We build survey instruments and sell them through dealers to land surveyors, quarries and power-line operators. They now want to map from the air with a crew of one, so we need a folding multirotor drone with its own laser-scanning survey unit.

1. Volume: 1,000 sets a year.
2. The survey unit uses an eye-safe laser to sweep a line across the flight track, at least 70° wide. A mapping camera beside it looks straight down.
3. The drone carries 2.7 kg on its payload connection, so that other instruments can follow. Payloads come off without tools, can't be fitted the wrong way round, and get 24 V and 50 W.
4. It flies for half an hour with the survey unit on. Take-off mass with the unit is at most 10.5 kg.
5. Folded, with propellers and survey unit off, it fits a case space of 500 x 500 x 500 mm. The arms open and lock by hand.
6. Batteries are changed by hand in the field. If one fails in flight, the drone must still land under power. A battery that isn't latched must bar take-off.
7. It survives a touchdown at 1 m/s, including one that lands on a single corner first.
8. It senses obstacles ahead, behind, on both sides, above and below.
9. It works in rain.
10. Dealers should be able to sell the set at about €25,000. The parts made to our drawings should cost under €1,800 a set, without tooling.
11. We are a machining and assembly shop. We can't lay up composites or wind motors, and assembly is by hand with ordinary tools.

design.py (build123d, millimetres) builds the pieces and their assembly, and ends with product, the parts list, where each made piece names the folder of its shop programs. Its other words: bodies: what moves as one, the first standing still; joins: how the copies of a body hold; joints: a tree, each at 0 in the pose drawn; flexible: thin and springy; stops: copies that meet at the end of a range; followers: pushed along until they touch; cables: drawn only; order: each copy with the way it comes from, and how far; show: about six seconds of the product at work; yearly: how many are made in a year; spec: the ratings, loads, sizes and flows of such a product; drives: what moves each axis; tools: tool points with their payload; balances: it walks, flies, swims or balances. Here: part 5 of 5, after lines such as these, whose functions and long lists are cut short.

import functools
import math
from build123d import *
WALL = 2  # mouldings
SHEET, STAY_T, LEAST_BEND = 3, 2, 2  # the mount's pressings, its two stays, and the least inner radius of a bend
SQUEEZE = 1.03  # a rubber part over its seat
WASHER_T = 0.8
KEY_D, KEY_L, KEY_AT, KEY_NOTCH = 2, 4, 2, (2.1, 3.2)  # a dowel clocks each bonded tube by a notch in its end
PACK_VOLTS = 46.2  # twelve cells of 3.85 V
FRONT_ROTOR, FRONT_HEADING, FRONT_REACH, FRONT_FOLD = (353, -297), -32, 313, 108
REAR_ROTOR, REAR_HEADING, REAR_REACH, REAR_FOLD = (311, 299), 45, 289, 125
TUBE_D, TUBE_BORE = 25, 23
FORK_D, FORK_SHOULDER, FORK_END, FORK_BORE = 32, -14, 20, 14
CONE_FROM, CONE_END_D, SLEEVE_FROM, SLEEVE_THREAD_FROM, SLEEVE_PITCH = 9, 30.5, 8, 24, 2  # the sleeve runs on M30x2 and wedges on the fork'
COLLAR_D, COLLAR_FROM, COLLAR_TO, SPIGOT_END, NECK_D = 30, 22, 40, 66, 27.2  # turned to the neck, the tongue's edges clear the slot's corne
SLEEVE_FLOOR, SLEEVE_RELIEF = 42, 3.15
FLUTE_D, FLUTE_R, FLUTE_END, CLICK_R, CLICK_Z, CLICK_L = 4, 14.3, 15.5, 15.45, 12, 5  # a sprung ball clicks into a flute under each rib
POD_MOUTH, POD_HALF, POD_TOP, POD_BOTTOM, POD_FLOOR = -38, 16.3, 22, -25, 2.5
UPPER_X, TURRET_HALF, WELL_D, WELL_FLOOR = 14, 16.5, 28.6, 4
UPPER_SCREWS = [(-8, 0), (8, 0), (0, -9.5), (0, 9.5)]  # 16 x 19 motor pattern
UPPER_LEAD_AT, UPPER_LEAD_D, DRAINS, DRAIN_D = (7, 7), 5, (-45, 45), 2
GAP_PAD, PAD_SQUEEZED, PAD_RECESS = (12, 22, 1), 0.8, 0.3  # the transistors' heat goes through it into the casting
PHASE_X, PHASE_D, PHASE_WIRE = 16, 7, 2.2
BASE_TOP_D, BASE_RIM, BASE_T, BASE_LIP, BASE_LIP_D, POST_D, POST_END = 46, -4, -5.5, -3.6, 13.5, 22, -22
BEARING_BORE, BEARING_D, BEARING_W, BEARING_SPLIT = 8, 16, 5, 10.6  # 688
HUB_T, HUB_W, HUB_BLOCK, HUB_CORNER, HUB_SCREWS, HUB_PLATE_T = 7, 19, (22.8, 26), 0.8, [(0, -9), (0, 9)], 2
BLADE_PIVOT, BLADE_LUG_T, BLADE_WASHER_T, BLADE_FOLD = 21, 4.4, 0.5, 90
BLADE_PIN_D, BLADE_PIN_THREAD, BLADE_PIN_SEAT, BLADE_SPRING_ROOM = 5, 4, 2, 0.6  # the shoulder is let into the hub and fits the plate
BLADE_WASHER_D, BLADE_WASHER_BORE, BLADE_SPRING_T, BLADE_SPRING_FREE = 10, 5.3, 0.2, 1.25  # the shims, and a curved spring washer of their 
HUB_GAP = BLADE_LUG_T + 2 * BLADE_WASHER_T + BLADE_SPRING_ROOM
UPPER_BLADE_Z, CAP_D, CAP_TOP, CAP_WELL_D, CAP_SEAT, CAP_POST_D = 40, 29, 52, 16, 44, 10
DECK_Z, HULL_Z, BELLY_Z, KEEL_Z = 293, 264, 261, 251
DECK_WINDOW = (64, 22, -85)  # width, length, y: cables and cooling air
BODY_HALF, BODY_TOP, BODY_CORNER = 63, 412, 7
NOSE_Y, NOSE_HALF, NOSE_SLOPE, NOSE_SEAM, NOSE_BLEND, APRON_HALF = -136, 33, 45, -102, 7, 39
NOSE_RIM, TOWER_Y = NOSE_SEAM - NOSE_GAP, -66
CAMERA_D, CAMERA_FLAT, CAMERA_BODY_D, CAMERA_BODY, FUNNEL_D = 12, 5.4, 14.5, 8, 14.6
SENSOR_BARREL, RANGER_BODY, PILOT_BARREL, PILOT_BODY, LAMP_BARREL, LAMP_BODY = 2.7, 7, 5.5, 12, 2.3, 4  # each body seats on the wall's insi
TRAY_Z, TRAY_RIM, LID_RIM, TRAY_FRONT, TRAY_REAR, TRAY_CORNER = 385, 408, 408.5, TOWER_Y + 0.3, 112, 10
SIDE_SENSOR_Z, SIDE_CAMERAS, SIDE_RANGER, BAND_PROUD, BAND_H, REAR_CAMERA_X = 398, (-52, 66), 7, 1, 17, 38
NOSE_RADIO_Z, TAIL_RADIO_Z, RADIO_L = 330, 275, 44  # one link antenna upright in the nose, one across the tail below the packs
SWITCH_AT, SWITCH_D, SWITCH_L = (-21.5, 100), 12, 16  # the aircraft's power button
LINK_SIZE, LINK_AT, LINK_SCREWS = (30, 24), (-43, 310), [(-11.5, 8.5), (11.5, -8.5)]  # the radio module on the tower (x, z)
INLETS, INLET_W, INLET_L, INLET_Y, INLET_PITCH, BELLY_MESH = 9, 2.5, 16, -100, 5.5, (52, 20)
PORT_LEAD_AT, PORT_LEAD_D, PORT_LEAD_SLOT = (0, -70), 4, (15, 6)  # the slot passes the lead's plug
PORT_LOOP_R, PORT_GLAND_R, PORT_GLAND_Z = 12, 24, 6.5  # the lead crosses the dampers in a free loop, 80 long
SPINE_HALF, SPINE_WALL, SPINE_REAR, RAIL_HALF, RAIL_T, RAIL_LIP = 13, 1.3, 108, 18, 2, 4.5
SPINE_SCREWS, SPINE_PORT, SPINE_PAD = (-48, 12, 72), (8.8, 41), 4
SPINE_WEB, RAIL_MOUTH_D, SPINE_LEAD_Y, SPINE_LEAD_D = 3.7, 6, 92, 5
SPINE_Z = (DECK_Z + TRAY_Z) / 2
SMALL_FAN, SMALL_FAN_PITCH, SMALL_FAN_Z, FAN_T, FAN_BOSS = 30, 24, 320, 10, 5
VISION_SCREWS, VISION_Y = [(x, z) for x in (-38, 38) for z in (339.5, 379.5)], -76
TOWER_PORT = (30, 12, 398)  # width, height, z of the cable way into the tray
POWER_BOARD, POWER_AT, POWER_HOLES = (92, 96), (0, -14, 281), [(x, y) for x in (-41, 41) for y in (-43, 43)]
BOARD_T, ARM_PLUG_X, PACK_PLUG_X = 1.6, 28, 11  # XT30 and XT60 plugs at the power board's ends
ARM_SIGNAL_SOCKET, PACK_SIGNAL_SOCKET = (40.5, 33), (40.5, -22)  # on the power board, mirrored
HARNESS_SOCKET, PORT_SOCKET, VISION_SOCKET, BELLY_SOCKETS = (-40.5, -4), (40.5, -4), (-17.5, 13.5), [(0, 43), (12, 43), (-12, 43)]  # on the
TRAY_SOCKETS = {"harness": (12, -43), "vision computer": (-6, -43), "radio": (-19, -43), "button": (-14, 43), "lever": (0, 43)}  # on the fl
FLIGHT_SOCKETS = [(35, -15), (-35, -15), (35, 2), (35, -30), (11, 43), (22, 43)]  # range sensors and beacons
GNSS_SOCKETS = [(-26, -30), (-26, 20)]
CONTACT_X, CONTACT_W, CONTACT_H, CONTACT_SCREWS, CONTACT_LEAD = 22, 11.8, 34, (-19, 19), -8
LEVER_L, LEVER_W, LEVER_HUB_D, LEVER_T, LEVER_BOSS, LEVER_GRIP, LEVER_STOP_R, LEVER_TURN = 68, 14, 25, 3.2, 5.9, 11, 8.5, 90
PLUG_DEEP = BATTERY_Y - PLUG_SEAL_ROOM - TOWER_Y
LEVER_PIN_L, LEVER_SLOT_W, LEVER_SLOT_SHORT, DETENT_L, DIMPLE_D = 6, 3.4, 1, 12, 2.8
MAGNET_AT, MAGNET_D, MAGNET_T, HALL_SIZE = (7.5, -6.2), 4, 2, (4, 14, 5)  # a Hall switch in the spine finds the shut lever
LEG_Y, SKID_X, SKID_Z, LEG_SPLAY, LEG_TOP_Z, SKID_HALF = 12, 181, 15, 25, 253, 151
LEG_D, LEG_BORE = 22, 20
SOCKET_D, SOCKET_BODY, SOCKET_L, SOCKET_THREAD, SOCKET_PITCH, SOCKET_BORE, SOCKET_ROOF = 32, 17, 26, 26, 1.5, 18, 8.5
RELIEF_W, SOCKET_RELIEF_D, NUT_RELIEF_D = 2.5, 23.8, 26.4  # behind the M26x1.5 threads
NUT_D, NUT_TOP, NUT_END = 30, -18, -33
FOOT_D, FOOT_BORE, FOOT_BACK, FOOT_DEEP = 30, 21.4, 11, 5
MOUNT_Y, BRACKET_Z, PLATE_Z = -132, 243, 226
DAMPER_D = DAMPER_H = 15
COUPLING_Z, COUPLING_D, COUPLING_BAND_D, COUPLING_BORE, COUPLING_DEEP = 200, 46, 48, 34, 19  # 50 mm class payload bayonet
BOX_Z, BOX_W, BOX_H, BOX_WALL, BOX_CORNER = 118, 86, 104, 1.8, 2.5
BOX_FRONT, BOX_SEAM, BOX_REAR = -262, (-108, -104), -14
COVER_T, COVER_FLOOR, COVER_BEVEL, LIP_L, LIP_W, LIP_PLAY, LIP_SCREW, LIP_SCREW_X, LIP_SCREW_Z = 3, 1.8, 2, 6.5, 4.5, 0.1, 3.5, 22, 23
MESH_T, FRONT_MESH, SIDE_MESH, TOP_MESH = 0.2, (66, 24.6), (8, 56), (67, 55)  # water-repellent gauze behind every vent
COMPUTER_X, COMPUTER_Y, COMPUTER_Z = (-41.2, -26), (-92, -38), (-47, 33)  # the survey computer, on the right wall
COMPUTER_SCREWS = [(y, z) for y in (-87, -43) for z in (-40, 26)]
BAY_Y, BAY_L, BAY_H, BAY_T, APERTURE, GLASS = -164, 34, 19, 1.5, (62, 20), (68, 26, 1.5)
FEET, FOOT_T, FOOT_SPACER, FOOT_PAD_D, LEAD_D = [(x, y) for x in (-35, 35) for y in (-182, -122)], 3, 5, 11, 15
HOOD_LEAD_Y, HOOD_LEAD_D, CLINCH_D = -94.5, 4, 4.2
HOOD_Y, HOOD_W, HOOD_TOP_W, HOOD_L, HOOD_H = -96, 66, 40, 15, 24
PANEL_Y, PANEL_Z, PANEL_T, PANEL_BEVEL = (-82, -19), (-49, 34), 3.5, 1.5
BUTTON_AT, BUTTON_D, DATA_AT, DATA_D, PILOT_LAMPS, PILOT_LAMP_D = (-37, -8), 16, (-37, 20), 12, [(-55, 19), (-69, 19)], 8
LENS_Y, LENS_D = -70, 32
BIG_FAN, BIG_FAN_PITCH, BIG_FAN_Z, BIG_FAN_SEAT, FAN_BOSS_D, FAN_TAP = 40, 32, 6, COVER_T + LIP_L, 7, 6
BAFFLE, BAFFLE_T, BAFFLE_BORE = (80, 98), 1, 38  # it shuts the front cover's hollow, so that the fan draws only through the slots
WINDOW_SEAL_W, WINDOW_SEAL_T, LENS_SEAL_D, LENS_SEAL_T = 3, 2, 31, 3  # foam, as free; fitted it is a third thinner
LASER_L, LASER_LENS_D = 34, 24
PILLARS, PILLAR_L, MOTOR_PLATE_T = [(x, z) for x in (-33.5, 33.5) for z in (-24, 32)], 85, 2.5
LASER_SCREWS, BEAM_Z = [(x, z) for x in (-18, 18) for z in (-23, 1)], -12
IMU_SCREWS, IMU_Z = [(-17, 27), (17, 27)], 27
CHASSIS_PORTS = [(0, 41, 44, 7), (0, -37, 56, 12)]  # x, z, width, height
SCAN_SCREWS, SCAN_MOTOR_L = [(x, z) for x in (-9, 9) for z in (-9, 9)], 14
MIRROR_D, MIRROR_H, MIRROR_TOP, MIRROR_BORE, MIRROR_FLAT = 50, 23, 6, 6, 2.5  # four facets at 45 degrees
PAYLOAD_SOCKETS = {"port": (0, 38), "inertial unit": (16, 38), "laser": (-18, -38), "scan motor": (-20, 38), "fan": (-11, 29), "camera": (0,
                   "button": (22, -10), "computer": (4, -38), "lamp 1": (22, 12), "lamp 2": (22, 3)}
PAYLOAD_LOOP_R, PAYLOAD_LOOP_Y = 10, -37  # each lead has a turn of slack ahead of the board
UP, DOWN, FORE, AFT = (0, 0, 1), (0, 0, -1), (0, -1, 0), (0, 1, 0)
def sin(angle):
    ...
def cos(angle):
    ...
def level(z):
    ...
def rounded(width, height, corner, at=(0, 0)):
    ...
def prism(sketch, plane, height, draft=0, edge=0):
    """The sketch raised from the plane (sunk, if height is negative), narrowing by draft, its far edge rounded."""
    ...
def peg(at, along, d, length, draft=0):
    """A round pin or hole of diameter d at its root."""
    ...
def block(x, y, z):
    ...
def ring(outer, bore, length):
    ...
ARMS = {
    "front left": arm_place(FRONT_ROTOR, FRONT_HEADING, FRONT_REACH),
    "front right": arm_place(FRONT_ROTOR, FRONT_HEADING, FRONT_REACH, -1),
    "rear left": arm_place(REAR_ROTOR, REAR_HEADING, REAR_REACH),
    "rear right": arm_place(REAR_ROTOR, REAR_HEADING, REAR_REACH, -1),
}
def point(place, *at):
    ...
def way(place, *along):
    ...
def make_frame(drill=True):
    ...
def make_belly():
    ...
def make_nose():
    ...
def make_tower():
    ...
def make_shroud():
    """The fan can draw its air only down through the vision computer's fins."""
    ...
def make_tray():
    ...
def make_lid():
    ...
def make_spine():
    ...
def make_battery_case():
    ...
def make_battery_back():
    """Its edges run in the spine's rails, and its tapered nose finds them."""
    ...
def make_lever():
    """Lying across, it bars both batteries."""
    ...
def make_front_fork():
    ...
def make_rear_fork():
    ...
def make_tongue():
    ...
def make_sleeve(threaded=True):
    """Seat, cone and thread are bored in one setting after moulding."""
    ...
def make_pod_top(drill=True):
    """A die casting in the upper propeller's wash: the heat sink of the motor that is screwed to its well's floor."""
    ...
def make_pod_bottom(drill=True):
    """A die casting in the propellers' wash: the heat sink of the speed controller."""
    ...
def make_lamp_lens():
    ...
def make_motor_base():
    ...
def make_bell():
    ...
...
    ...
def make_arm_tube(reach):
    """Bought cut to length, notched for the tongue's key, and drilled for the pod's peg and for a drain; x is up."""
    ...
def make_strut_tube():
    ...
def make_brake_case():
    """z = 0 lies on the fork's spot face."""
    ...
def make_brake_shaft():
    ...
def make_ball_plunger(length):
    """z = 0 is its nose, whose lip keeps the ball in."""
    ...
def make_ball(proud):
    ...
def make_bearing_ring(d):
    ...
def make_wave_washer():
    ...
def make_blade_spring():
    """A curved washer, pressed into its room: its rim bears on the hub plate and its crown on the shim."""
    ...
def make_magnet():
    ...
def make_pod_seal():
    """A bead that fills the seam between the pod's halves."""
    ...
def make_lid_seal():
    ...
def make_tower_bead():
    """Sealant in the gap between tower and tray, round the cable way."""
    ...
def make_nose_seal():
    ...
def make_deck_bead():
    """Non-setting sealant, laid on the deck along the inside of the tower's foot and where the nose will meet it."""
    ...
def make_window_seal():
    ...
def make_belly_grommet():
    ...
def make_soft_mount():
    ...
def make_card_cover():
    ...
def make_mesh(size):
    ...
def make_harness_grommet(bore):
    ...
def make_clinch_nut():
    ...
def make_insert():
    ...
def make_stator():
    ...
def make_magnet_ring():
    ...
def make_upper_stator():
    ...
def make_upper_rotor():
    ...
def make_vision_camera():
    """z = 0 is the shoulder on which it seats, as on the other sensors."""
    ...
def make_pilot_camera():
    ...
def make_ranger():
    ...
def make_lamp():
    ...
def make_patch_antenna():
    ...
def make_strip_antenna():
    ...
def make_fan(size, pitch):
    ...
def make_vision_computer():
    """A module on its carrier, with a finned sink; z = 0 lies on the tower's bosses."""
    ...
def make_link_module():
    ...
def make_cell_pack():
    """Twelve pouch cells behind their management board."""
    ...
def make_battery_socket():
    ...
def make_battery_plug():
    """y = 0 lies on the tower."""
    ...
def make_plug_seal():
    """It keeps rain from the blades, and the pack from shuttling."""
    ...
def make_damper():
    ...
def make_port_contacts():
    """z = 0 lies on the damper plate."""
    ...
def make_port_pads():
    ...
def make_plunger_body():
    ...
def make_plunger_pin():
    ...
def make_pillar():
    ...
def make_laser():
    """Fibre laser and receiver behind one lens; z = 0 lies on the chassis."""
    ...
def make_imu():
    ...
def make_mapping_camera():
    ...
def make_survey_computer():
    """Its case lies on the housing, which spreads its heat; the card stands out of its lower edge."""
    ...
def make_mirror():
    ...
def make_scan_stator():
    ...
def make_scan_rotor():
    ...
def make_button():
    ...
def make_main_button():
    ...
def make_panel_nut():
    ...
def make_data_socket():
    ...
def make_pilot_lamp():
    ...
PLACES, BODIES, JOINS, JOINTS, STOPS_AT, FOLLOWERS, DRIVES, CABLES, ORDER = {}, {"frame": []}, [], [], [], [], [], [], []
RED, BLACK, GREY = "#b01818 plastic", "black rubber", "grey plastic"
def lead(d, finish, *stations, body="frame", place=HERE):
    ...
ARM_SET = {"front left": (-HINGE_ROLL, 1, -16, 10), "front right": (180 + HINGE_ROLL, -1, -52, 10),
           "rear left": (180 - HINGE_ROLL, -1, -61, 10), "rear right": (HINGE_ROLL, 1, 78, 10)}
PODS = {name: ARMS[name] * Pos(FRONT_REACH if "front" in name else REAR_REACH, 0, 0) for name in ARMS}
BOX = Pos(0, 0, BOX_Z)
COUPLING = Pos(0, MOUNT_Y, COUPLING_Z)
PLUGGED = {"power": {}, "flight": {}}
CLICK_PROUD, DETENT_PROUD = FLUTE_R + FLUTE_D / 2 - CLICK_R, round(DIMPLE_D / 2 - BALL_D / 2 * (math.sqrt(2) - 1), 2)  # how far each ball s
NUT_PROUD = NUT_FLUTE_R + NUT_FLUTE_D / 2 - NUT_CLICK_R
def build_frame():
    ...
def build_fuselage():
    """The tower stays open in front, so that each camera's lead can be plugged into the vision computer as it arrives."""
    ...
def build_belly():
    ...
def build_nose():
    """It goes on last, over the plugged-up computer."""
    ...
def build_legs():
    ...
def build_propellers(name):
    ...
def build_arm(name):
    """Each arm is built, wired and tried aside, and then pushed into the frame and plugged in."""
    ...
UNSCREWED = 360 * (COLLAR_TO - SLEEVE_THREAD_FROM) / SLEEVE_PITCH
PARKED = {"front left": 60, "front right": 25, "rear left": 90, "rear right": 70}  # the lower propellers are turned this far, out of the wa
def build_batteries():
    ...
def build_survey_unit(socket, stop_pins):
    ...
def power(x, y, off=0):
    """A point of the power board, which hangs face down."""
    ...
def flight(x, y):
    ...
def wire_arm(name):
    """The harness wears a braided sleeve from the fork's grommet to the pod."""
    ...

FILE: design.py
def wire_fuselage():
    window, port, contacts, computer, coax = DECK_WINDOW[2], TOWER_PORT[2], SPINE_Z + CONTACT_LEAD, VISION_Y - BOARD_T, "#b87333 plastic"
    low, loft, radio, top = power(0, 0, 12)[2], SIDE_SENSOR_Z + 3.5, TOWER_Y - WALL - FAN_BOSS - BOARD_T, VISION_SCREWS[3][1] + 4

    def through_port(x, along):
        return [((x, TOWER_Y + 4 * along[1] * k, port), along) for k in (-1, 1)]

    def nose_loop(s, z):
        """The nose's leads hang in a loop, and are plugged in with the nose held 60 off."""
        x = s * (39 + (z - 358) / 2)
        return ((x, -112, 374), DOWN), ((x, -112, 346), DOWN), ((x, -103, 337), AFT), ((x, -94, 346), UP), ((s * 37, -86, z), AFT), ((s * 37, computer, z), AFT)

    for s in (1, -1):
        for o, colour in ((1, RED), (-1, BLACK)):
            x = s * CONTACT_X + 1.8 * o
            lead(3.2, colour, ((x, TOWER_Y, contacts - 2), FORE), ((x, TOWER_Y - 5, contacts - 2), FORE), ((x, window, 318), DOWN), ((x, window, DECK_Z - 3), DOWN),
                 (power(-s * PACK_PLUG_X - 3.6 * o, 2 - POWER_BOARD[1] / 2, 4), AFT))
        x = s * CONTACT_X  # the pack's gauge
        lead(1.6, GREY, ((x, TOWER_Y, contacts + 2), FORE), ((x, TOWER_Y - 7, contacts + 2), FORE), ((x, window - 4, 318), DOWN), ((x, window - 4, DECK_Z - 3), DOWN),
             ((x, -66, low), AFT), (power(-s * PACK_SIGNAL_SOCKET[0], PACK_SIGNAL_SOCKET[1]), UP))
    lead(4.5, GREY, (power(*HARNESS_SOCKET), DOWN), ((33, -60, low), FORE), ((28, window - 7, DECK_Z), UP), ((27, -103, 335), UP), ((14, -103, 382), UP),
         ((10, -86, port), AFT), *through_port(10, AFT), (flight(*TRAY_SOCKETS["harness"]), DOWN))
    lead(2.4, RED, (power(*VISION_SOCKET), DOWN), ((17, -20, low - 2), FORE), ((17, -62, low - 2), FORE), ((16, window - 7, DECK_Z), UP), ((26, -90, 312), (1, 0, 1.5)),
         ((34.7, -88, 338), UP), ((39, computer, 352), AFT))  # the vision computer's supply
    lead(3.2, GREY, ((4, VISION_Y - 1, top), UP), *through_port(4, AFT), (flight(*TRAY_SOCKETS["vision computer"]), DOWN))
    lead(2.4, GREY, ((-47, radio, LINK_AT[1] + 10), (0, -1, 1)), ((-49, -84, 335), UP), ((-48, -82, 385), UP), ((-28, -76, port), (1, 0, 0)), *through_port(-12, AFT),
         (flight(*TRAY_SOCKETS["radio"]), DOWN))
    lead(2, GREY, ((-35, radio - 8, LINK_AT[1] + 8), (0, -1, 1)), ((-34.7, -85, 332), UP), ((-39, computer, 352), AFT))  # pictures for the pilot
    lead(1.4, RED, ((8, computer - 3, SMALL_FAN_Z + SMALL_FAN / 2), UP), ((8, computer, 342), AFT))
    (x, y), r, gland = PORT_LEAD_AT, PORT_LOOP_R, PLATE_Z + SHEET + PORT_GLAND_Z
    lead(PORT_LEAD_D, BLACK, (power(*PORT_SOCKET), DOWN), ((-36, -34, low - 5), FORE), ((-2 * r, y - 30, low - 4), FORE), ((-r, y - 42, low - 3), (1, 0, 0)),
         ((x, y - 30, KEEL_Z + WALL + r), AFT), ((x, y - r, KEEL_Z + WALL + r), AFT), ((x, y, KEEL_Z + WALL), DOWN), ((x, y, KEEL_Z), DOWN),
         ((x + r, y, KEEL_Z - r), (1, 0, -0.1)), ((x + 2 * r, y - r, gland + 1.5), FORE), ((x + r, y - 2 * r, gland), (-1, 0, 0)), ((x, y - 3 * r, gland), FORE),
         ((0, MOUNT_Y + PORT_GLAND_R, gland), FORE))
    lead(1, BLACK, ((LEVER_STOP_R, SPINE_REAR - 0.5 - HALL_SIZE[1], SPINE_Z + SPINE_WEB + 2.5), FORE), ((0, SPINE_LEAD_Y, TRAY_Z - 15), UP), ((0, SPINE_LEAD_Y, TRAY_Z + 5), UP),
         (flight(*TRAY_SOCKETS["lever"]), DOWN))
    lead(1.4, BLACK, ((*SWITCH_AT, BODY_TOP - SWITCH_L), (0, -1, -0.5)), ((-44, 70, loft), FORE), ((-30, 40, loft), (1, 0, 0)), (flight(*TRAY_SOCKETS["button"]), DOWN))
    tail, nose = (point(place, 0, 2 - RADIO_L / 2, -1) for place in PLACES["Radio antenna"])
    lead(1.1, BLACK, (nose, (1, 1, -0.5)), ((28, -122, 304), (1, 0.5, 0)), ((36, -110, 304), AFT), ((26, -101, 300), (-1, 0, 0)), ((-28, -101, 300), (-1, 0, 0.2)),
         ((LINK_AT[0] + 4, radio - 8, LINK_AT[1] - 4), AFT))
    lead(1.1, BLACK, (tail, (-1, -1, 0)), ((-47, 50, low + 5), FORE), ((-47, -50, low + 4), FORE), ((-27, window - 7, DECK_Z - 6), UP), ((-27, window - 7, DECK_Z + 3), UP),
         ((-38, -94, 302), (-1, 0, 0.3)), ((LINK_AT[0] - 4, radio - 8, LINK_AT[1] - 4), AFT))

    # Every camera has its own coaxial lead to the vision computer.
    upper = 0
    for place, back in [*((place, CAMERA_BODY) for place in PLACES["Vision camera"]), (PLACES["Pilot camera"][0], PILOT_BODY)]:
        start = point(place, 0, 0, -back), way(place, *DOWN)
        (x, y, z), s = start[0], math.copysign(1, start[0][0])
        if y < NOSE_SEAM:
            lead(0.8, coax, start, *nose_loop(s, 372 - abs(x) / 5))
        elif z < DECK_Z:
            lead(0.8, coax, start, ((s * 50, 30, low + 4), FORE), ((s * 50, -50, low + 4), FORE), ((s * 30, window - 2, DECK_Z - 6), UP), ((s * 30, window - 3, DECK_Z + 3), UP),
                 ((s * 34.7, window - 5, 332), UP), ((s * 37, computer, 348), AFT))
        else:
            u, upper = upper - 8.5, upper + 1
            along_tray = [((max(-42, min(42, x)), y - 14, loft), FORE)] * (y > SIDE_CAMERAS[0] + 1)
            lead(0.8, coax, start, *along_tray, *through_port(u, FORE), ((u, VISION_Y - 1, top), DOWN))

    # The others go to the nearest free socket; those on lid and belly make a loop, so that each can be plugged in before it is laid on.
    for piece, back in {"Range sensor": RANGER_BODY, "Beacon": LAMP_BODY, "GNSS antenna": 7}.items():
        for place in PLACES[piece]:
            start = point(place, 0, 0, -back), way(place, *DOWN)
            x, y, z = start[0]
            if y < NOSE_SEAM:
                lead(0.8, coax, start, *nose_loop(1, 358))
                continue
            board, sockets = (power, BELLY_SOCKETS) if z < DECK_Z else (flight, GNSS_SOCKETS if piece == "GNSS antenna" else FLIGHT_SOCKETS)
            plugged = PLUGGED[board.__name__]
            socket = min((at for at in sockets if at not in plugged), key=lambda at: math.dist(board(*at), (x, y, z)))
            plugged[socket], away = piece, math.copysign(1, 25 - y)
            loop = [((x - 8, y + 25 * away, loft), (0, away, 0)), ((x + 2, y + 50 * away, loft), (1, 0, 0))] * (z > loft)
            if z < DECK_Z:
                s, deep = math.copysign(1, x), low - 4 - abs(x) / 13
                loop = [((x + 12 * s, y + 6, deep), (s, 1, 0)), ((36 * s, 69 + abs(x) / 9, deep + 3), (-s, 1, 0)), ((-20 * s, 74, deep + 3), (-s, 0, 0)),
                        ((-34 * s, 58, deep + 4), FORE), ((board(*socket)[0], 38, low + 2), (s, -1, 0))]
            lead(0.8, coax, start, *loop, (board(*socket), UP if z < DECK_Z else DOWN))


def wire_survey_unit():
    board, upper, lower = BOX_REAR - COVER_T - LIP_L - BOARD_T, CHASSIS_PORTS[0][1], CHASSIS_PORTS[1][1]

    def run(socket, d, finish, *stations):
        """With its turn of slack, each lead is plugged in with the rear cover held 60 off."""
        (x, z), r, y = PAYLOAD_SOCKETS[socket], PAYLOAD_LOOP_R, PAYLOAD_LOOP_Y
        way_up = -1 if z > 15 or -15 < z <= 0 else 1
        turn = [((x - d * (1 - k / 4), y + r * sin(90 * k), z + way_up * r * (1 - cos(90 * k))), (0, cos(90 * k), way_up * sin(90 * k))) for k in range(5)]
        lead(d, finish, *stations, *turn[stations[-1][0][1] > y - r:], ((x, board, z), AFT), body="survey unit", place=BOX)

    def data(d, y, z, *stations):
        lead(d, GREY, *stations, ((COMPUTER_X[1], y, z), (-1, 0, 0)), body="survey unit", place=BOX)

    def through(x, z):
        return [((x, y, z), AFT) for y in (BOX_SEAM[0] - 4, BOX_SEAM[1] + 8)]

    run("port", 3, BLACK, ((0, MOUNT_Y, COUPLING_Z + PADS_SEAT - BOX_Z), DOWN), ((0, MOUNT_Y, BOX_TOP), DOWN), ((0, MOUNT_Y + 12, upper), AFT), *through(0, upper))
    run("inertial unit", 2, GREY, ((12, -126, IMU_Z + 10), (0, 1, 0.6)), *through(12, upper))
    run("laser", 3, GREY, ((-22, -130, BEAM_Z - 16), (0, 1, -1)), *through(-23, lower))
    run("scan motor", 2, BLACK, ((0, PLATE_Y, 4.5), FORE), ((-3, PLATE_Y - 9, 14), UP), ((-13, PLATE_Y - 9, upper - 8), UP), ((-16, PLATE_Y, upper), AFT), *through(-16, upper))
    run("fan", 1.4, RED, ((0, BOX_FRONT + BIG_FAN_SEAT + BAFFLE_T + 5, BIG_FAN_Z + BIG_FAN / 2), UP), ((-8, -225, upper + 1), AFT), *through(-8, upper))
    run("camera", 2.5, GREY, ((0, LENS_Y + 21, 0), AFT))
    run("computer", 2.5, RED, ((COMPUTER_X[1], -46, lower), (1, 0, 0)))
    data(3, -86, lower, ((-10, -130, BEAM_Z - 16), (0, 1, -1)), *through(-14, lower))  # the laser's Ethernet
    data(3, -80, 24, ((-2, -80, 12), UP))  # the camera's USB 3
    data(3, -50, 24, ((BOX_W / 2 + PANEL_T - 14, *DATA_AT), (-1, 0, 0)))  # the panel's USB-C
    run("antenna", 1.2, BLACK, ((0, HOOD_Y - 0.5, BOX_TOP + 8), (0, 1, -2)), ((0, HOOD_LEAD_Y, BOX_TOP + 1), DOWN), ((0, HOOD_LEAD_Y, BOX_TOP - 3), DOWN), ((6, HOOD_Y + 14, upper + 2), AFT))
    for socket, (y, z, _), length in zip(("button", "data", "lamp 1", "lamp 2"), PANEL_HOLES, (18, 14, 12, 12)):
        if socket in PAYLOAD_SOCKETS:
            run(socket, 2.5 if socket == "button" else 1.4, RED, ((BOX_W / 2 + PANEL_T - length, y, z), (-1, 0, 0)))


build_frame()
for arm_name in ARMS:
    build_arm(arm_name)
    wire_arm(arm_name)
build_fuselage()
COUPLING_COPIES = build_belly()
build_nose()
build_legs()
build_batteries()
build_survey_unit(*COUPLING_COPIES)
for arm_name in ARMS:
    build_propellers(arm_name)
wire_fuselage()
wire_survey_unit()


def placed(piece, shape):
    return [place * shape for place in PLACES[piece]]


if __name__ == "__main__":
    assembly = Compound(children=[
        *placed("Centre frame", make_frame()),  # Centre frame
        *placed("Belly cover", make_belly()),  # Belly cover
        *placed("Nose cover", make_nose()),  # Nose cover
        *placed("Tower", make_tower()),  # Tower
        *placed("Air shroud", make_shroud()),  # Air shroud
        *placed("Top tray", make_tray()),  # Top tray
        *placed("Top cover", make_lid()),  # Top cover
        *placed("Spine", make_spine()),  # Spine
        *placed("Battery case", make_battery_case()),  # Battery case
        *placed("Battery back", make_battery_back()),  # Battery back
        *placed("Battery lever", make_lever()),  # Battery lever
        *placed("Front fork", make_front_fork()),  # Front fork
        *placed("Rear fork", make_rear_fork()),  # Rear fork
        *placed("Hinge tongue", make_tongue()),  # Hinge tongue
        *placed("Lock sleeve", make_sleeve()),  # Lock sleeve
        *placed("Pod top", make_pod_top()),  # Pod top
        *placed("Pod bottom", make_pod_bottom()),  # Pod bottom
        *placed("Lamp lens", make_lamp_lens()),  # Lamp lens
        *placed("Motor base", make_motor_base()),  # Motor base
        *placed("Motor bell", make_bell()),  # Motor bell
        *placed("Motor shaft", make_motor_shaft()),  # Motor shaft
        *placed("Bearing spacer", make_bearing_spacer()),  # Bearing spacer
        *placed("Propeller hub", make_hub()),  # Propeller hub
        *placed("Hub plate", make_hub_plate()),  # Hub plate
        *placed("Blade CCW", make_blade_ccw()),  # Blade CCW
        *placed("Blade CW", make_blade_cw()),  # Blade CW
        *placed("Upper propeller CCW", make_upper_propeller_ccw()),  # Upper propeller CCW
        *placed("Upper propeller CW", make_upper_propeller_cw()),  # Upper propeller CW
        *placed("Leg socket", make_leg_socket()),  # Leg socket
        *placed("Leg beam", make_leg_beam()),  # Leg beam
        *placed("Leg ferrule", make_leg_ferrule()),  # Leg ferrule
        *placed("Leg collar", make_leg_collar()),  # Leg collar
        *placed("T-joint", make_tee()),  # T-joint
        *placed("Skid cap", make_foot()),  # Skid cap
        *placed("Mount bracket", make_bracket()),  # Mount bracket
        *placed("Mount hanger", make_hanger()),  # Mount hanger
        *placed("Mount stay", make_stay()),  # Mount stay
        *placed("Damper plate", make_damper_plate()),  # Damper plate
        *placed("Coupling socket", make_coupling_socket()),  # Coupling socket
        *placed("Coupling plug", make_coupling_plug()),  # Coupling plug
        *placed("Foot plate", make_foot_plate()),  # Foot plate
        *placed("Front housing", make_front_housing()),  # Front housing
        *placed("Rear housing", make_rear_housing()),  # Rear housing
        *placed("Front cover", make_front_cover()),  # Front cover
        *placed("Rear cover", make_rear_cover()),  # Rear cover
        *placed("Scanner chassis", make_chassis()),  # Scanner chassis
        *placed("Button panel", make_panel()),  # Button panel
        *placed("Top grille", make_grille()),  # Top grille
        *placed("Window bay", make_window_bay()),  # Window bay
        *placed("Motor plate", make_motor_plate()),  # Motor plate
        *placed("Optics cell", make_optics_cell()),  # Optics cell
        *placed("Fan baffle", make_fan_baffle()),  # Fan baffle
        *placed("Antenna hood", make_hood()),  # Antenna hood
        *placed("Power board", make_power_board()),  # Power board
        *placed("Flight board", make_flight_board()),  # Flight board
        *placed("Payload board", make_payload_board()),  # Payload board
        *placed("Speed controller", make_speed_controller()),  # Speed controller
        *placed("Front arm tube", make_arm_tube(FRONT_REACH)),  # Front arm tube
        *placed("Rear arm tube", make_arm_tube(REAR_REACH)),  # Rear arm tube
        *placed("Strut tube", make_strut_tube()),  # Strut tube
        *placed("Skid tube", ring(LEG_D, LEG_BORE, 2 * (SKID_HALF + FOOT_DEEP))),  # Skid tube
        *placed("Stator", make_stator()),  # Stator
        *placed("Magnet ring", make_magnet_ring()),  # Magnet ring
        *placed("Bearing outer ring", make_bearing_ring(BEARING_D)),  # Bearing outer ring
        *placed("Bearing inner ring", make_bearing_ring(BEARING_BORE)),  # Bearing inner ring
        *placed("Upper motor stator", make_upper_stator()),  # Upper motor stator
        *placed("Upper motor bell", make_upper_rotor()),  # Upper motor bell
        *placed("Cell pack", make_cell_pack()),  # Cell pack
        *placed("Battery socket", make_battery_socket()),  # Battery socket
        *placed("Battery plug", make_battery_plug()),  # Battery plug
        *placed("Vision camera", make_vision_camera()),  # Vision camera
        *placed("Pilot camera", make_pilot_camera()),  # Pilot camera
        *placed("Range sensor", make_ranger()),  # Range sensor
        *placed("Beacon", make_lamp()),  # Beacon
        *placed("GNSS antenna", make_patch_antenna()),  # GNSS antenna
        *placed("Radio antenna", make_strip_antenna()),  # Radio antenna
        *placed("Vision computer", make_vision_computer()),  # Vision computer
        *placed("Radio module", make_link_module()),  # Radio module
        *placed("Main button", make_main_button()),  # Main button
        *placed("Panel nut", make_panel_nut()),  # Panel nut
        *placed("Lever switch", prism(rounded(*HALL_SIZE[:2], 0.5), level(0), HALL_SIZE[2])),  # Lever switch
        *placed("Lever magnet", make_magnet()),  # Lever magnet
        *placed("Fan 30", make_fan(SMALL_FAN, SMALL_FAN_PITCH)),  # Fan 30
        *placed("Fan 40", make_fan(BIG_FAN, BIG_FAN_PITCH)),  # Fan 40
        *placed("Damper", make_damper()),  # Damper
        *placed("Port contacts", make_port_contacts()),  # Port contacts
        *placed("Port pads", make_port_pads()),  # Port pads
        *placed("Release body", make_plunger_body()),  # Release body
        *placed("Release pin", make_plunger_pin()),  # Release pin
        *placed("Laser module", make_laser()),  # Laser module
        *placed("Inertial unit", make_imu()),  # Inertial unit
        *placed("Mapping camera", make_mapping_camera()),  # Mapping camera
        *placed("Survey computer", make_survey_computer()),  # Survey computer
        *placed("Scan motor stator", make_scan_stator()),  # Scan motor stator
        *placed("Scan motor rotor", make_scan_rotor()),  # Scan motor rotor
        *placed("Scan mirror", make_mirror()),  # Scan mirror
        *placed("Scan window", prism(rounded(*GLASS[:2], 1), level(0), GLASS[2])),  # Scan window
        *placed("Camera window", peg((0, 0, 0), UP, LENS_D, 1.5)),  # Camera window
        *placed("Wi-Fi antenna", block((-15, 15), (-1.5, 1.5), (0, 16))),  # Wi-Fi antenna
        *placed("Power button", make_button()),  # Power button
        *placed("Data socket", make_data_socket()),  # Data socket
        *placed("Pilot lamp", make_pilot_lamp()),  # Pilot lamp
        *placed("Pillar", make_pillar()),  # Pillar
        *placed("Foot spacer", ring(7, 3.2, FOOT_SPACER)),  # Foot spacer
        *placed("Friction insert", make_brake_case()),  # Friction insert
        *placed("Friction shaft", make_brake_shaft()),  # Friction shaft
        *placed("Sleeve detent body", make_ball_plunger(CLICK_L)),  # Sleeve detent body
        *placed("Sleeve detent ball", make_ball(CLICK_PROUD)),  # Sleeve detent ball
        *placed("Lever detent body", make_ball_plunger(DETENT_L)),  # Lever detent body
        *placed("Lever detent ball", make_ball(DETENT_PROUD)),  # Lever detent ball
        *placed("Collar detent body", make_ball_plunger(CLICK_L)),  # Collar detent body
        *placed("Collar detent ball", make_ball(NUT_PROUD)),  # Collar detent ball
        *placed("Preload washer", make_wave_washer()),  # Preload washer
        *placed("Gap pad", prism(rounded(*GAP_PAD[:2], 0.5), level(0), GAP_PAD[2])),  # Gap pad
        *placed("Pod seal", make_pod_seal()),  # Pod seal
        *placed("Lid seal", make_lid_seal()),  # Lid seal
        *placed("Tower bead", make_tower_bead()),  # Tower bead
        *placed("Nose seal", make_nose_seal()),  # Nose seal
        *placed("Deck bead", make_deck_bead()),  # Deck bead
        *placed("Plug seal", make_plug_seal()),  # Plug seal
        *placed("Lens seal", ring(LENS_SEAL_D, LASER_LENS_D, LENS_SEAL_T)),  # Lens seal
        *placed("Window seal", make_window_seal()),  # Window seal
        *placed("Tube plug", make_harness_grommet(TUBE_BORE)),  # Tube plug
        *placed("Soft mount", make_soft_mount()),  # Soft mount
        *placed("Harness grommet", make_harness_grommet(FORK_BORE)),  # Harness grommet
        *placed("Phase grommet", ring(PHASE_D * SQUEEZE, 5.2, POD_FLOOR - BASE_T)),  # Phase grommet
        *placed("Upper grommet", ring(UPPER_LEAD_D * SQUEEZE, 3, WALL)),  # Upper grommet
        *placed("Tray grommet", ring(SPINE_LEAD_D * SQUEEZE, 1, SPINE_PAD + WALL)),  # Tray grommet
        *placed("Belly grommet", make_belly_grommet()),  # Belly grommet
        *placed("Port grommet", ring(LEAD_D * SQUEEZE, 3.2, BOX_WALL + FOOT_SPACER + FOOT_T)),  # Port grommet
        *placed("Antenna grommet", ring(HOOD_LEAD_D * SQUEEZE, 1.4, BOX_WALL)),  # Antenna grommet
        *placed("Blade pin", make_shoulder_screw(BLADE_PIN_D - 0.02, BLADE_PIN_SEAT + HUB_GAP + HUB_PLATE_T, BLADE_PIN_THREAD, HUB_T - BLADE_PIN_SEAT, 1, 9, 2)),  # Blade pin
        *placed("Lever pin", make_shoulder_screw(5, LEVER_PIN_L, 4, 8, 2, 9, 4)),  # Lever pin
        *placed("Blade washer", ring(BLADE_WASHER_D, BLADE_WASHER_BORE, BLADE_WASHER_T)),  # Blade washer
        *placed("Blade spring", make_blade_spring()),  # Blade spring
        *placed("Washer M4", ring(9, 4.3, WASHER_T)),  # Washer M4
        *placed("Washer M3 large", ring(9, 3.2, WASHER_T)),  # Washer M3 large
        *placed("Card cover", make_card_cover()),  # Card cover
        *placed("Front gauze", make_mesh(FRONT_MESH)),  # Front gauze
        *placed("Side gauze", make_mesh(SIDE_MESH)),  # Side gauze
        *placed("Top gauze", make_mesh(TOP_MESH)),  # Top gauze
        *placed("Belly gauze", make_mesh(BELLY_MESH)),  # Belly gauze
        *placed("Lock nut M5", make_lock_nut()),  # Lock nut M5
        *placed("Insert M3x4", make_insert()),  # Insert M3x4
        *placed("Clinch nut", make_clinch_nut()),  # Clinch nut
        *placed("Countersunk screw M3x8", make_countersunk_screw(3, 8)),  # Countersunk screw M3x8
        *placed("Countersunk screw M2x5", make_countersunk_screw(2, 5)),  # Countersunk screw M2x5
        *placed("Dowel 2x4", make_dowel(KEY_D, KEY_L)),  # Dowel 2x4
        *placed("Dowel 3x6", make_dowel(3, 6)),  # Dowel 3x6
        *placed("Dowel 3x10", make_dowel(3, 10)),  # Dowel 3x10
        *placed("Dowel 3x30", make_dowel(3, 30)),  # Dowel 3x30
        *placed("Dowel 4x8", make_dowel(4, 8)),  # Dowel 4x8
        *placed("Screw M2.5x6", make_button_screw(2.5, 6)),  # Screw M2.5x6
        *placed("Screw M3x6", make_button_screw(3, 6)),  # Screw M3x6
        *placed("Screw M3x8", make_button_screw(3, 8)),  # Screw M3x8
        *placed("Screw M3x10", make_button_screw(3, 10)),  # Screw M3x10
        *placed("Screw M3x12", make_button_screw(3, 12)),  # Screw M3x12
        *placed("Screw M3x16", make_button_screw(3, 16)),  # Screw M3x16
        *placed("Screw M3x20", make_button_screw(3, 20)),  # Screw M3x20
        *placed("Screw M4x6", make_button_screw(4, 6)),  # Screw M4x6
        *placed("Screw M4x8", make_button_screw(4, 8)),  # Screw M4x8
        *placed("Screw M4x10", make_button_screw(4, 10)),  # Screw M4x10
        *placed("Tapping screw 2.2x6.5", make_tapping_screw(2.2, 6.5)),  # Tapping screw 2.2x6.5
        *placed("Tapping screw 2.2x9.5", make_tapping_screw(2.2, 9.5)),  # Tapping screw 2.2x9.5
        *placed("Tapping screw 2.2x13", make_tapping_screw(2.2, 13)),  # Tapping screw 2.2x13
        *placed("Tapping screw 2.2x19", make_tapping_screw(2.2, 19)),  # Tapping screw 2.2x19
        *placed("Tapping screw 2.9x9.5", make_tapping_screw(2.9, 9.5)),  # Tapping screw 2.9x9.5
        *placed("Tapping screw 2.9x16", make_tapping_screw(2.9, 16)),  # Tapping screw 2.9x16
    ])


def made(folder, material, finish, *threads):
    return {"folder": folder, "material": material, "finish": finish, **({"threads": list(threads)} if threads else {})}


def bought(name, material, finish, grams, *threads):
    return {"bought": name, "material": material, "finish": finish, "grams": grams, **({"threads": list(threads)} if threads else {})}


def standard(name, finish="blackened steel"):
    return {"bought": name, "finish": finish}


def thread(d, at, along, length, pitch=None, male=False):
    pitch = pitch or {2: 0.4, 2.5: 0.45, 3: 0.5, 4: 0.7, 5: 0.8}[d]
    return {"male": male, "d": d, "pitch": pitch, "from": at, "to": tuple(Vector(at) + Vector(along) * length)}


NYLON, COVER, ALLOY, HARD_ALLOY, BENDING = "PA6-GF30", "PC-ABS", "aluminium 6061-T6", "aluminium 7075-T6", "aluminium 5052-H32"
SHELL, DARK, ANODISED, CASE, CARBON, LENS = "#55575b plastic", "#232426 plastic", "#1e1f21 anodised", "#3a3b3e anodised", "#2b2c2f plastic", "#08080c plastic"

FLIGHT = {**{name + " rotor": ARM_SET[name][1] * 1440 + PARKED[name] for name in ARMS}, **{name + " upper rotor": ARM_SET[name][1] * -1440 for name in ARMS}}

# Supply rails
#   Packs, 46.2 V (52.8 V full): two 12-cell packs, each with a 60 A fuse, through their plugs and 12 AWG leads to an XT60 on the power board. Each tells its charge,
#     current and temperature by a grey lead. Until the button on the lid is held, they feed only the power board's supervisor.
#   Bus, 22 A in a hover and 70 A for seconds: behind each pack's main switch, which comes on slowly and conducts both ways, so that braking rotors charge the packs.
#     The supervisor joins the second pack only if the two are within 0.5 V. Holding the button opens both switches, whatever the flight board does.
#     Once a pack drops out, the flight board holds all motors together to 55 A.
#     Four 30 A fuses -> XT30 and arm harness (two 16 AWG wires; motor CAN and a pulse line to fall back on) -> speed controller in each pod, limited to 19 A ->
#     three phases to the lower motor, its lamp, and a plugged lead (bus and throttle) to the upper motor's own controller. No brakes or encoders: the phases tell the angle.
#     The flight board shares thrust by each rotor's size: a lower one gives up to 46 N, an upper one 7 N.
#   12 V, 2 A, from the power board by two leads, each on two 1 A contacts a pole: 0.7 A by the grey harness -> flight board (5 V and 3.3 V: inertial units, barometers,
#     compass, receivers, beacons, range sensors, lever switch, which bars take-off) and radio module; 1.3 A by a red lead -> vision computer (all 13 cameras,
#     nose range sensor, fan). Sensors share a second CAN bus.
#   24 V, 2.4 A, from the power board by the port lead and the coupling's contacts, only once a payload is locked on, with a third CAN bus -> payload board -> laser,
#     scan motor with its encoder, inertial unit, camera, fan, Wi-Fi antenna, button, lamps, and survey computer (laser's and camera's data, memory card, USB-C socket).

# Every machine screw has a locking patch on its thread
product = {
    "name": "Folding survey multirotor with LiDAR unit",
    "yearly": 1000,
    "pieces": {
        "Centre frame": made("centre_frame", NYLON, SHELL),
        "Belly cover": made("belly_cover", NYLON, SHELL),
        "Nose cover": made("nose_cover", COVER, SHELL),
        "Tower": made("tower", COVER, SHELL),
        "Air shroud": made("air_shroud", COVER, DARK),
        "Top tray": made("top_tray", COVER, SHELL),
        "Top cover": made("top_cover", COVER, SHELL),
        "Spine": made("spine", "aluminium 6063-T6", ANODISED),
        "Battery case": made("battery_case", "PC V0", DARK),
        "Battery back": made("battery_back", "PC V0", DARK),
        "Battery lever": made("battery_lever", NYLON, DARK),
        "Front fork": made("front_fork", HARD_ALLOY, CASE),
        "Rear fork": made("rear_fork", HARD_ALLOY, CASE),
        "Hinge tongue": made("hinge_tongue", HARD_ALLOY, CASE, thread(COLLAR_D, (0, 0, COLLAR_TO), DOWN, COLLAR_TO - COLLAR_FROM, SLEEVE_PITCH, True)),
        "Lock sleeve": made("lock_sleeve", NYLON, DARK, thread(COLLAR_D, (0, 0, SLEEVE_THREAD_FROM), UP, SLEEVE_FLOOR - SLEEVE_RELIEF - SLEEVE_THREAD_FROM, SLEEVE_PITCH)),
        "Pod top": made("pod_top", "aluminium A380", "#232426 paint"),
        "Pod bottom": made("pod_bottom", "aluminium A380", "#232426 paint"),
        "Lamp lens": made("lamp_lens", "acrylic", "#d8d8d4 plastic"),
        "Motor base": made("motor_base", ALLOY, ANODISED),
        "Motor bell": made("motor_bell", ALLOY, "#4a4a4c anodised"),
        "Motor shaft": made("motor_shaft", "stainless steel 303", "stainless steel"),
        "Bearing spacer": made("bearing_spacer", "stainless steel 303", "stainless steel"),
        "Propeller hub": made("propeller_hub", HARD_ALLOY, "aluminium"),
        "Hub plate": made("hub_plate", ALLOY, ANODISED),
        "Blade CCW": made("blade_ccw", NYLON, SHELL),
        "Blade CW": made("blade_cw", NYLON, SHELL),
        "Upper propeller CCW": made("upper_propeller_ccw", NYLON, "#38393c plastic"),
        "Upper propeller CW": made("upper_propeller_cw", NYLON, "#38393c plastic"),
        "Leg socket": made("leg_socket", ALLOY, ANODISED, thread(SOCKET_THREAD, (0, 0, -SOCKET_L), UP, SOCKET_L - SOCKET_BODY - RELIEF_W, SOCKET_PITCH, True)),
        "Leg beam": made("leg_beam", ALLOY, "aluminium"),
        "Leg ferrule": made("leg_ferrule", ALLOY, "aluminium"),
        "Leg collar": made("leg_collar", ALLOY, ANODISED, thread(SOCKET_THREAD, (0, 0, NUT_TOP), DOWN, NUT_TOP - FLANGE_END - RELIEF_W, SOCKET_PITCH)),
        "T-joint": made("t_joint", NYLON, DARK),
        "Skid cap": made("skid_cap", "rubber EPDM", "black rubber"),
        "Mount bracket": made("mount_bracket", BENDING, ANODISED),
        "Mount hanger": made("mount_hanger", BENDING, ANODISED),
        "Mount stay": made("mount_stay", BENDING, ANODISED),
        "Damper plate": made("damper_plate", BENDING, ANODISED),
        "Coupling socket": made("coupling_socket", ALLOY, CASE),
        "Coupling plug": made("coupling_plug", ALLOY, CASE),
        "Foot plate": made("foot_plate", ALLOY, ANODISED),
        "Front housing": made("front_housing", "aluminium 6063-T6", CASE),
        "Rear housing": made("rear_housing", "aluminium 6063-T6", CASE),
        "Front cover": made("front_cover", ALLOY, CASE),
        "Rear cover": made("rear_cover", ALLOY, CASE),
        "Scanner chassis": made("scanner_chassis", ALLOY, ANODISED),
        "Button panel": made("button_panel", ALLOY, CASE),
        "Top grille": made("top_grille", BENDING, ANODISED),
        "Window bay": made("window_bay", BENDING, "aluminium"),
        "Motor plate": made("motor_plate", ALLOY, "aluminium"),
        "Antenna hood": made("antenna_hood", COVER, DARK),
        "Power board": made("power_board", "FR4", "green plastic"),
        "Flight board": made("flight_board", "FR4", "green plastic"),
        "Payload board": made("payload_board", "FR4", "green plastic"),
        "Speed controller": made("speed_controller", "FR4", "green plastic"),
        "Optics cell": made("optics_cell", COVER, DARK),
        "Fan baffle": made("fan_baffle", BENDING, "aluminium"),
        "Front arm tube": bought("roll-wrapped carbon tube 25 x 23 x 270, drilled and notched", "carbon fibre", CARBON, 31),
        "Rear arm tube": bought("roll-wrapped carbon tube 25 x 23 x 246, drilled and notched", "carbon fibre", CARBON, 29),
        "Strut tube": bought("roll-wrapped carbon tube 22 x 20 x 222, notched", "carbon fibre", CARBON, 23),
        "Skid tube": bought("roll-wrapped carbon tube 22 x 20 x 312", "carbon fibre", CARBON, 32),
        "Stator": bought("frameless outrunner motor 6010, 24 slots, 28 magnets N42SH, 120 rpm/V, 48 V 700 W", "electrical steel and copper", "copper", 115),
        "Magnet ring": bought("frameless outrunner motor 6010, 24 slots, 28 magnets N42SH, 120 rpm/V, 48 V 700 W", "steel and NdFeB", "steel", 35),
        "Bearing outer ring": standard("BEARING 688", "steel"),
        "Bearing inner ring": standard("BEARING 688", "steel"),
        "Upper motor stator": bought("outrunner motor 2218 with built-in controller, 90 rpm/V, 48 V 70 W", "aluminium and copper", ANODISED, 46,
                                     *(thread(3, (x, y, WELL_FLOOR), UP, 5) for x, y in UPPER_SCREWS)),
        "Upper motor bell": bought("outrunner motor 2218 with built-in controller, 90 rpm/V, 48 V 70 W", "steel and NdFeB", ANODISED, 32,
                                   thread(5, (0, 0, CAP_TOP - 1), DOWN, 9, male=True)),
        "Cell pack": bought("lithium polymer pack 12S 46.2 V 5935 mAh 274 Wh with 60 A fuse, protection board, SMBus gauge, thermistor and heater film", "lithium polymer", "aluminium", 1210),
        "Battery socket": bought("reversible blade socket 60 V 60 A, plus between two minus, 3 signal ways", "PBT and brass", DARK, 12),
        "Battery plug": bought("reversible blade plug 60 V 60 A, plus between two minus, 3 signal ways, floating by 0.8", "PBT and brass", DARK, 14,
                               *(thread(3, (0, 0, z), AFT, PLUG_DEEP - 0.5) for z in CONTACT_SCREWS)),
        "Vision camera": bought("global-shutter camera module with serial link and supply over one coaxial lead, 3.3 V 0.3 W", "plastic and glass", LENS, 3),
        "Pilot camera": bought("pilot camera module 1080p 5 V 1 W", "aluminium and glass", LENS, 18),
        "Range sensor": bought("infrared range sensor 8 m 3.3 V 0.2 W", "plastic and glass", LENS, 3),
        "Beacon": bought("LED beacon 5 V 1 W", "PC", "#d8d8d4 plastic", 2),
        "GNSS antenna": bought("RTK patch antenna 25 x 25", "ceramic", "#c8b48c plastic", 14),
        "Radio antenna": bought("strip antenna 2.4 and 5.8 GHz", "FR4", DARK, 1),
        "Vision computer": bought("vision computer module with 13 camera inputs and heat sink, 12 V 10 W", "aluminium", "aluminium", 75),
        "Radio module": bought("control and video link module 2.4 and 5.8 GHz, 15 km, 12 V 3 W", "FR4 and aluminium", "aluminium", 14),
        "Main button": bought("sealed push button M12x0.75, 24 V 2 A", "stainless steel", "blackened steel", 6, thread(SWITCH_D, (0, 0, 0), DOWN, 8, 0.75, True)),
        "Panel nut": bought("panel nut M12x0.75", "brass", "chrome", 1, thread(SWITCH_D, (0, 0, 0), UP, 2, 0.75)),
        "Lever switch": bought("potted Hall switch 3.3 V 5 mA", "PBT", DARK, 1),
        "Lever magnet": standard("MAGNET 4x2", "steel"),
        "Fan 30": bought("fan 30 x 30 x 10, 12 V 1 W", "PBT", DARK, 8),
        "Fan 40": bought("fan 40 x 40 x 10, 24 V 1.5 W", "PBT", DARK, 17),
        "Damper": bought("bonded silicone mount 15 x 15 M4, two tapped holes, 6 N/mm, fail-safe", "silicone", "black rubber", 7, thread(4, (0, 0, 0), DOWN, 5), thread(4, (0, 0, -DAMPER_H), UP, 5)),
        "Port contacts": bought("sealed spring-contact block, 30 ways, stroke 1.5, 24 V 4 A", "PBT and brass", DARK, 22),
        "Port pads": bought("keyed contact pad block, 30 ways, 24 V 4 A", "PBT and brass", "brass", 5),
        "Release body": bought("short index plunger M8x1, pin 4, travel 4", "steel", "blackened steel", 4, thread(8, (0, 0, 0), DOWN, 6, 1, True)),
        "Release pin": bought("short index plunger M8x1, pin 4, travel 4", "steel", DARK, 4),
        "Laser module": bought("1535 nm laser range finder module 24 V 25 W", "aluminium", ANODISED, 190, *(thread(3, (x, z, 0), UP, 7) for x, z in LASER_SCREWS)),
        "Inertial unit": bought("inertial measurement unit 1000 Hz 5 V 1.5 W", "aluminium", "#b01818 paint", 60, *(thread(3, (x, z, 0), UP, 7) for x, z in IMU_SCREWS)),
        "Mapping camera": bought("mapping camera 26 megapixels, 16 mm lens, 12 V 5 W", "aluminium and glass", ANODISED, 160),
        "Survey computer": bought("embedded computer 12 V 8 W, with 256 GB, Ethernet, two USB 3 and a push-push microSD slot", "aluminium", "aluminium", 85,
                                  *(thread(2, (COMPUTER_X[0], y, z), (1, 0, 0), 5) for y, z in COMPUTER_SCREWS)),
        "Scan motor stator": bought("brushless motor 35 x 14 with encoder and driver, 24 V 8 W", "aluminium and copper", "aluminium", 42,
                                    *(thread(3, (x, y, 0), UP, 7) for x, y in SCAN_SCREWS)),
        "Scan motor rotor": bought("brushless motor 35 x 14 with encoder and driver, 24 V 8 W", "steel", "steel", 9,
                                   thread(4, (0, 0, SCAN_MOTOR_L + MIRROR_H + 0.7), DOWN, 9)),
        "Scan mirror": bought("pyramidal scan mirror 50, four facets, diamond-turned, gold-coated and balanced, D bore 6", "aluminium", "gold", 72),
        "Scan window": bought("coated glass 68 x 26 x 1.5", "glass", "clear", 7),
        "Camera window": bought("coated glass disc 32 x 1.5", "glass", "clear", 3),
        "Wi-Fi antenna": bought("Wi-Fi antenna 30 x 16", "FR4", "green plastic", 2),
        "Power button": bought("lit push button M16x1, 24 V 3 A", "stainless steel", "#35c46a plastic", 12, thread(BUTTON_D, (0, 0, 0), DOWN, 10, 1, True)),
        "Data socket": bought("sealed USB-C socket M12x1", "brass", "chrome", 8, thread(DATA_D, (0, 0, 0), DOWN, 10, 1, True)),
        "Pilot lamp": bought("LED indicator M8x0.75, 24 V", "brass", "#9fc4d8 plastic", 3, thread(PILOT_LAMP_D, (0, 0, 0), DOWN, 10, 0.75, True)),
        "Pillar": bought("hexagon pillar M3 x 85, male-female", "aluminium", "aluminium", 6, thread(3, (0, 0, 0), DOWN, 4, male=True), thread(3, (0, 0, PILLAR_L), DOWN, 8)),
        "Foot spacer": bought("spacer 7 x 3.2 x 5", "aluminium", ANODISED, 0.4),
        "Friction insert": bought("torque hinge insert 8, knurled case and shaft, 1 N m", "steel", "blackened steel", 3.4),
        "Friction shaft": bought("torque hinge insert 8, knurled case and shaft, 1 N m", "hardened steel", "steel", 1.2),
        "Sleeve detent body": bought("smooth ball plunger 5 x 5, ball 3.5, 6 to 12 N", "stainless steel", "stainless steel", 0.4),
        "Sleeve detent ball": bought("smooth ball plunger 5 x 5, ball 3.5, 6 to 12 N", "stainless steel", "stainless steel", 0.2),
        "Lever detent body": bought("smooth ball plunger 5 x 12, ball 3.5, 19 to 29 N", "stainless steel", "stainless steel", 1),
        "Lever detent ball": bought("smooth ball plunger 5 x 12, ball 3.5, 19 to 29 N", "stainless steel", "stainless steel", 0.2),
        "Collar detent body": bought("smooth ball plunger 5 x 5, ball 3.5, 6 to 12 N", "stainless steel", "stainless steel", 0.4),
        "Collar detent ball": bought("smooth ball plunger 5 x 5, ball 3.5, 6 to 12 N", "stainless steel", "stainless steel", 0.2),
        "Preload washer": {**bought("wave spring washer for a 16 bearing, 15.6 x 12.8 x 0.2, 20 N", "spring steel", "steel", 0.1), "flexible": True},
        "Gap pad": bought("thermal gap pad 12 x 22 x 1, 6 W/m K", "silicone", GREY, 0.8),
        "Pod seal": bought("polyurethane sealant, bead on a pod", "polyurethane rubber", BLACK, 0.3),
        "Lid seal": bought("self-adhesive closed-cell foam gasket strip 2 x 0.8", "foam", BLACK, 0.3),
        "Tower bead": bought("polyurethane sealant, bead round the cable way", "polyurethane rubber", BLACK, 0.2),
        "Nose seal": bought("self-adhesive closed-cell foam gasket strip 2 x 1.5", "foam", BLACK, 0.3),
        "Deck bead": bought("non-setting butyl sealant, bead on the deck", "butyl rubber", BLACK, 2),
        "Plug seal": bought("self-adhesive silicone foam gasket 11 x 34 x 3, for the blade plug", "foam", BLACK, 0.3),
        "Lens seal": bought("self-adhesive closed-cell foam ring 31 x 24 x 3", "foam", BLACK, 0.3),
        "Window seal": bought("self-adhesive closed-cell foam gasket strip 3 x 2", "foam", BLACK, 0.2),
        "Tube plug": bought("rubber grommet 23, for three cores", "rubber EPDM", BLACK, 1.7),
        "Soft mount": bought("damping grommet M2 for a 4.2 hole in a 1.6 board", "silicone", BLACK, 0.1),
        "Harness grommet": bought("rubber grommet 14, for three cores", "rubber EPDM", BLACK, 0.6),
        "Phase grommet": bought("silicone grommet 7 x 5.2 x 8", "silicone", BLACK, 0.1),
        "Upper grommet": bought("silicone grommet 5 x 3 x 2", "silicone", BLACK, 0.03),
        "Tray grommet": bought("slit rubber grommet 5 x 1 x 6", "rubber EPDM", BLACK, 0.1),
        "Belly grommet": bought("slit rubber grommet 15 x 6, for a 4 lead", "rubber EPDM", BLACK, 0.2),
        "Port grommet": bought("slit rubber grommet 15 x 3.2 x 10", "rubber EPDM", BLACK, 2),
        "Antenna grommet": bought("rubber grommet 4 x 1.4 x 2", "rubber EPDM", BLACK, 0.03),
        "Blade pin": bought("low-head shoulder screw 5 x 10, M4", "alloy steel 12.9", "blackened steel", 2.9, thread(BLADE_PIN_THREAD, (0, 0, -1), DOWN, 4, male=True)),
        "Lever pin": bought("shoulder screw 5 x 6, M4, 12.9", "alloy steel 12.9", "blackened steel", 3.5, thread(4, (0, 0, -2), DOWN, 6, male=True)),
        "Blade washer": bought("nylon shim washer 10 x 5.3 x 0.5", "PA6", "white plastic", 0.03),
        "Blade spring": {**bought(f"curved spring washer {BLADE_WASHER_D} x {BLADE_WASHER_BORE} x {BLADE_SPRING_T}, {BLADE_SPRING_FREE} free, 20 N at {BLADE_SPRING_ROOM}",
                                  "stainless spring steel 301", "stainless steel", 0.09), "flexible": True},
        "Washer M4": standard("ISO7089 M4", "steel"),
        "Washer M3 large": bought("large washer ISO 7093 M3, 9 x 3.2 x 0.8", "steel", "blackened steel", 0.35),
        "Card cover": bought("hollow blanking plug for a slot 11 x 20", "silicone", BLACK, 0.7),
        "Front gauze": bought("water-repellent vent mesh 66 x 24.6, self-adhesive", "polyester fabric mesh", DARK, 0.2),
        "Side gauze": bought("water-repellent vent mesh 8 x 56, self-adhesive", "polyester fabric mesh", DARK, 0.05),
        "Top gauze": bought("water-repellent vent mesh 67 x 55, self-adhesive", "polyester fabric mesh", DARK, 0.4),
        "Belly gauze": bought("water-repellent vent mesh 52 x 20, self-adhesive", "polyester fabric mesh", DARK, 0.1),
        "Lock nut M5": standard("ISO7040 M5", "stainless steel"),
        "Insert M3x4": standard("INSERT M3x4", "brass"),
        "Clinch nut": standard("CLINCH M3", "stainless steel"),
        "Countersunk screw M3x8": standard("ISO10642 M3x8"),
        "Countersunk screw M2x5": standard("ISO10642 M2x5"),
        "Dowel 2x4": standard("ISO2338 2x4", "stainless steel"),
        "Dowel 3x6": standard("ISO2338 3x6", "stainless steel"),
        "Dowel 3x10": standard("ISO2338 3x10", "stainless steel"),
        "Dowel 3x30": standard("ISO2338 3x30", "stainless steel"),
        "Dowel 4x8": standard("ISO2338 4x8", "stainless steel"),
        "Screw M2.5x6": standard("ISO7380 M2.5x6"),
        "Screw M3x6": standard("ISO7380 M3x6"),
        "Screw M3x8": standard("ISO7380 M3x8"),
        "Screw M3x10": standard("ISO7380 M3x10"),
        "Screw M3x12": standard("ISO7380 M3x12"),
        "Screw M3x16": standard("ISO7380 M3x16"),
        "Screw M3x20": standard("ISO7380 M3x20"),
        "Screw M4x6": standard("ISO7380 M4x6"),
        "Screw M4x8": standard("ISO7380 M4x8"),
        "Screw M4x10": standard("ISO7380 M4x10"),
        "Tapping screw 2.2x6.5": standard("TAPPING 2.2x6.5"),
        "Tapping screw 2.2x9.5": standard("TAPPING 2.2x9.5"),
        "Tapping screw 2.2x13": standard("TAPPING 2.2x13", "stainless steel"),
        "Tapping screw 2.2x19": standard("TAPPING 2.2x19", "stainless steel"),
        "Tapping screw 2.9x9.5": standard("TAPPING 2.9x9.5"),
        "Tapping screw 2.9x16": standard("TAPPING 2.9x16"),
    },
    "bodies": BODIES,
    "joins": JOINS,
    "joints": JOINTS,
    "stops": STOPS_AT,
    "followers": FOLLOWERS,
    "drives": DRIVES,
    "tools": [{"on": COUPLING_COPIES[0], "at": point(COUPLING, 0, 0, 0), "payload_kg": 2.7}],
    "balances": True,
    "cables": CABLES,
    "order": ORDER,
    "show": [
        {"move": {**FLIGHT, "scan mirror": 1440}, "seconds": 3.5, "steady": True},
        {"move": {**{name + " sleeve": UNSCREWED for name in ARMS}, "battery lever": LEVER_TURN}, "seconds": 0.8},
        {"move": {"rear left fold": REAR_FOLD, "rear right fold": REAR_FOLD}, "seconds": 1.1},
        {"move": {"front left fold": FRONT_FOLD, "front right fold": FRONT_FOLD}, "seconds": 1.1},
    ],
    "spec": {
        "grams": 8400,
        "volts": PACK_VOLTS,
        "watts": 1000,
        "run_hours": 0.5,
        # Full thrust of both propellers on a front and a rear pod, and a touchdown at 1 m/s: 11 g on the rated payload behind its dampers, and 365 N on the middle or the end of a skid.
        "loads": [*({"on": f"Pod bottom-{k + 1}", "newtons": 55, "way": UP, "at": point(PODS[name], 0, 0, POD_BOTTOM)} for k, name in enumerate(ARMS) if "left" in name),
                  {"on": "Coupling plug-1", "newtons": 290, "way": DOWN}, {"on": "Skid tube-1", "newtons": 365, "way": UP, "at": (SKID_X, LEG_Y, SKID_Z)},
                  {"on": "Skid tube-2", "newtons": 365, "way": UP, "at": (-SKID_X, LEG_Y + SKID_HALF, SKID_Z)}],
    },
}
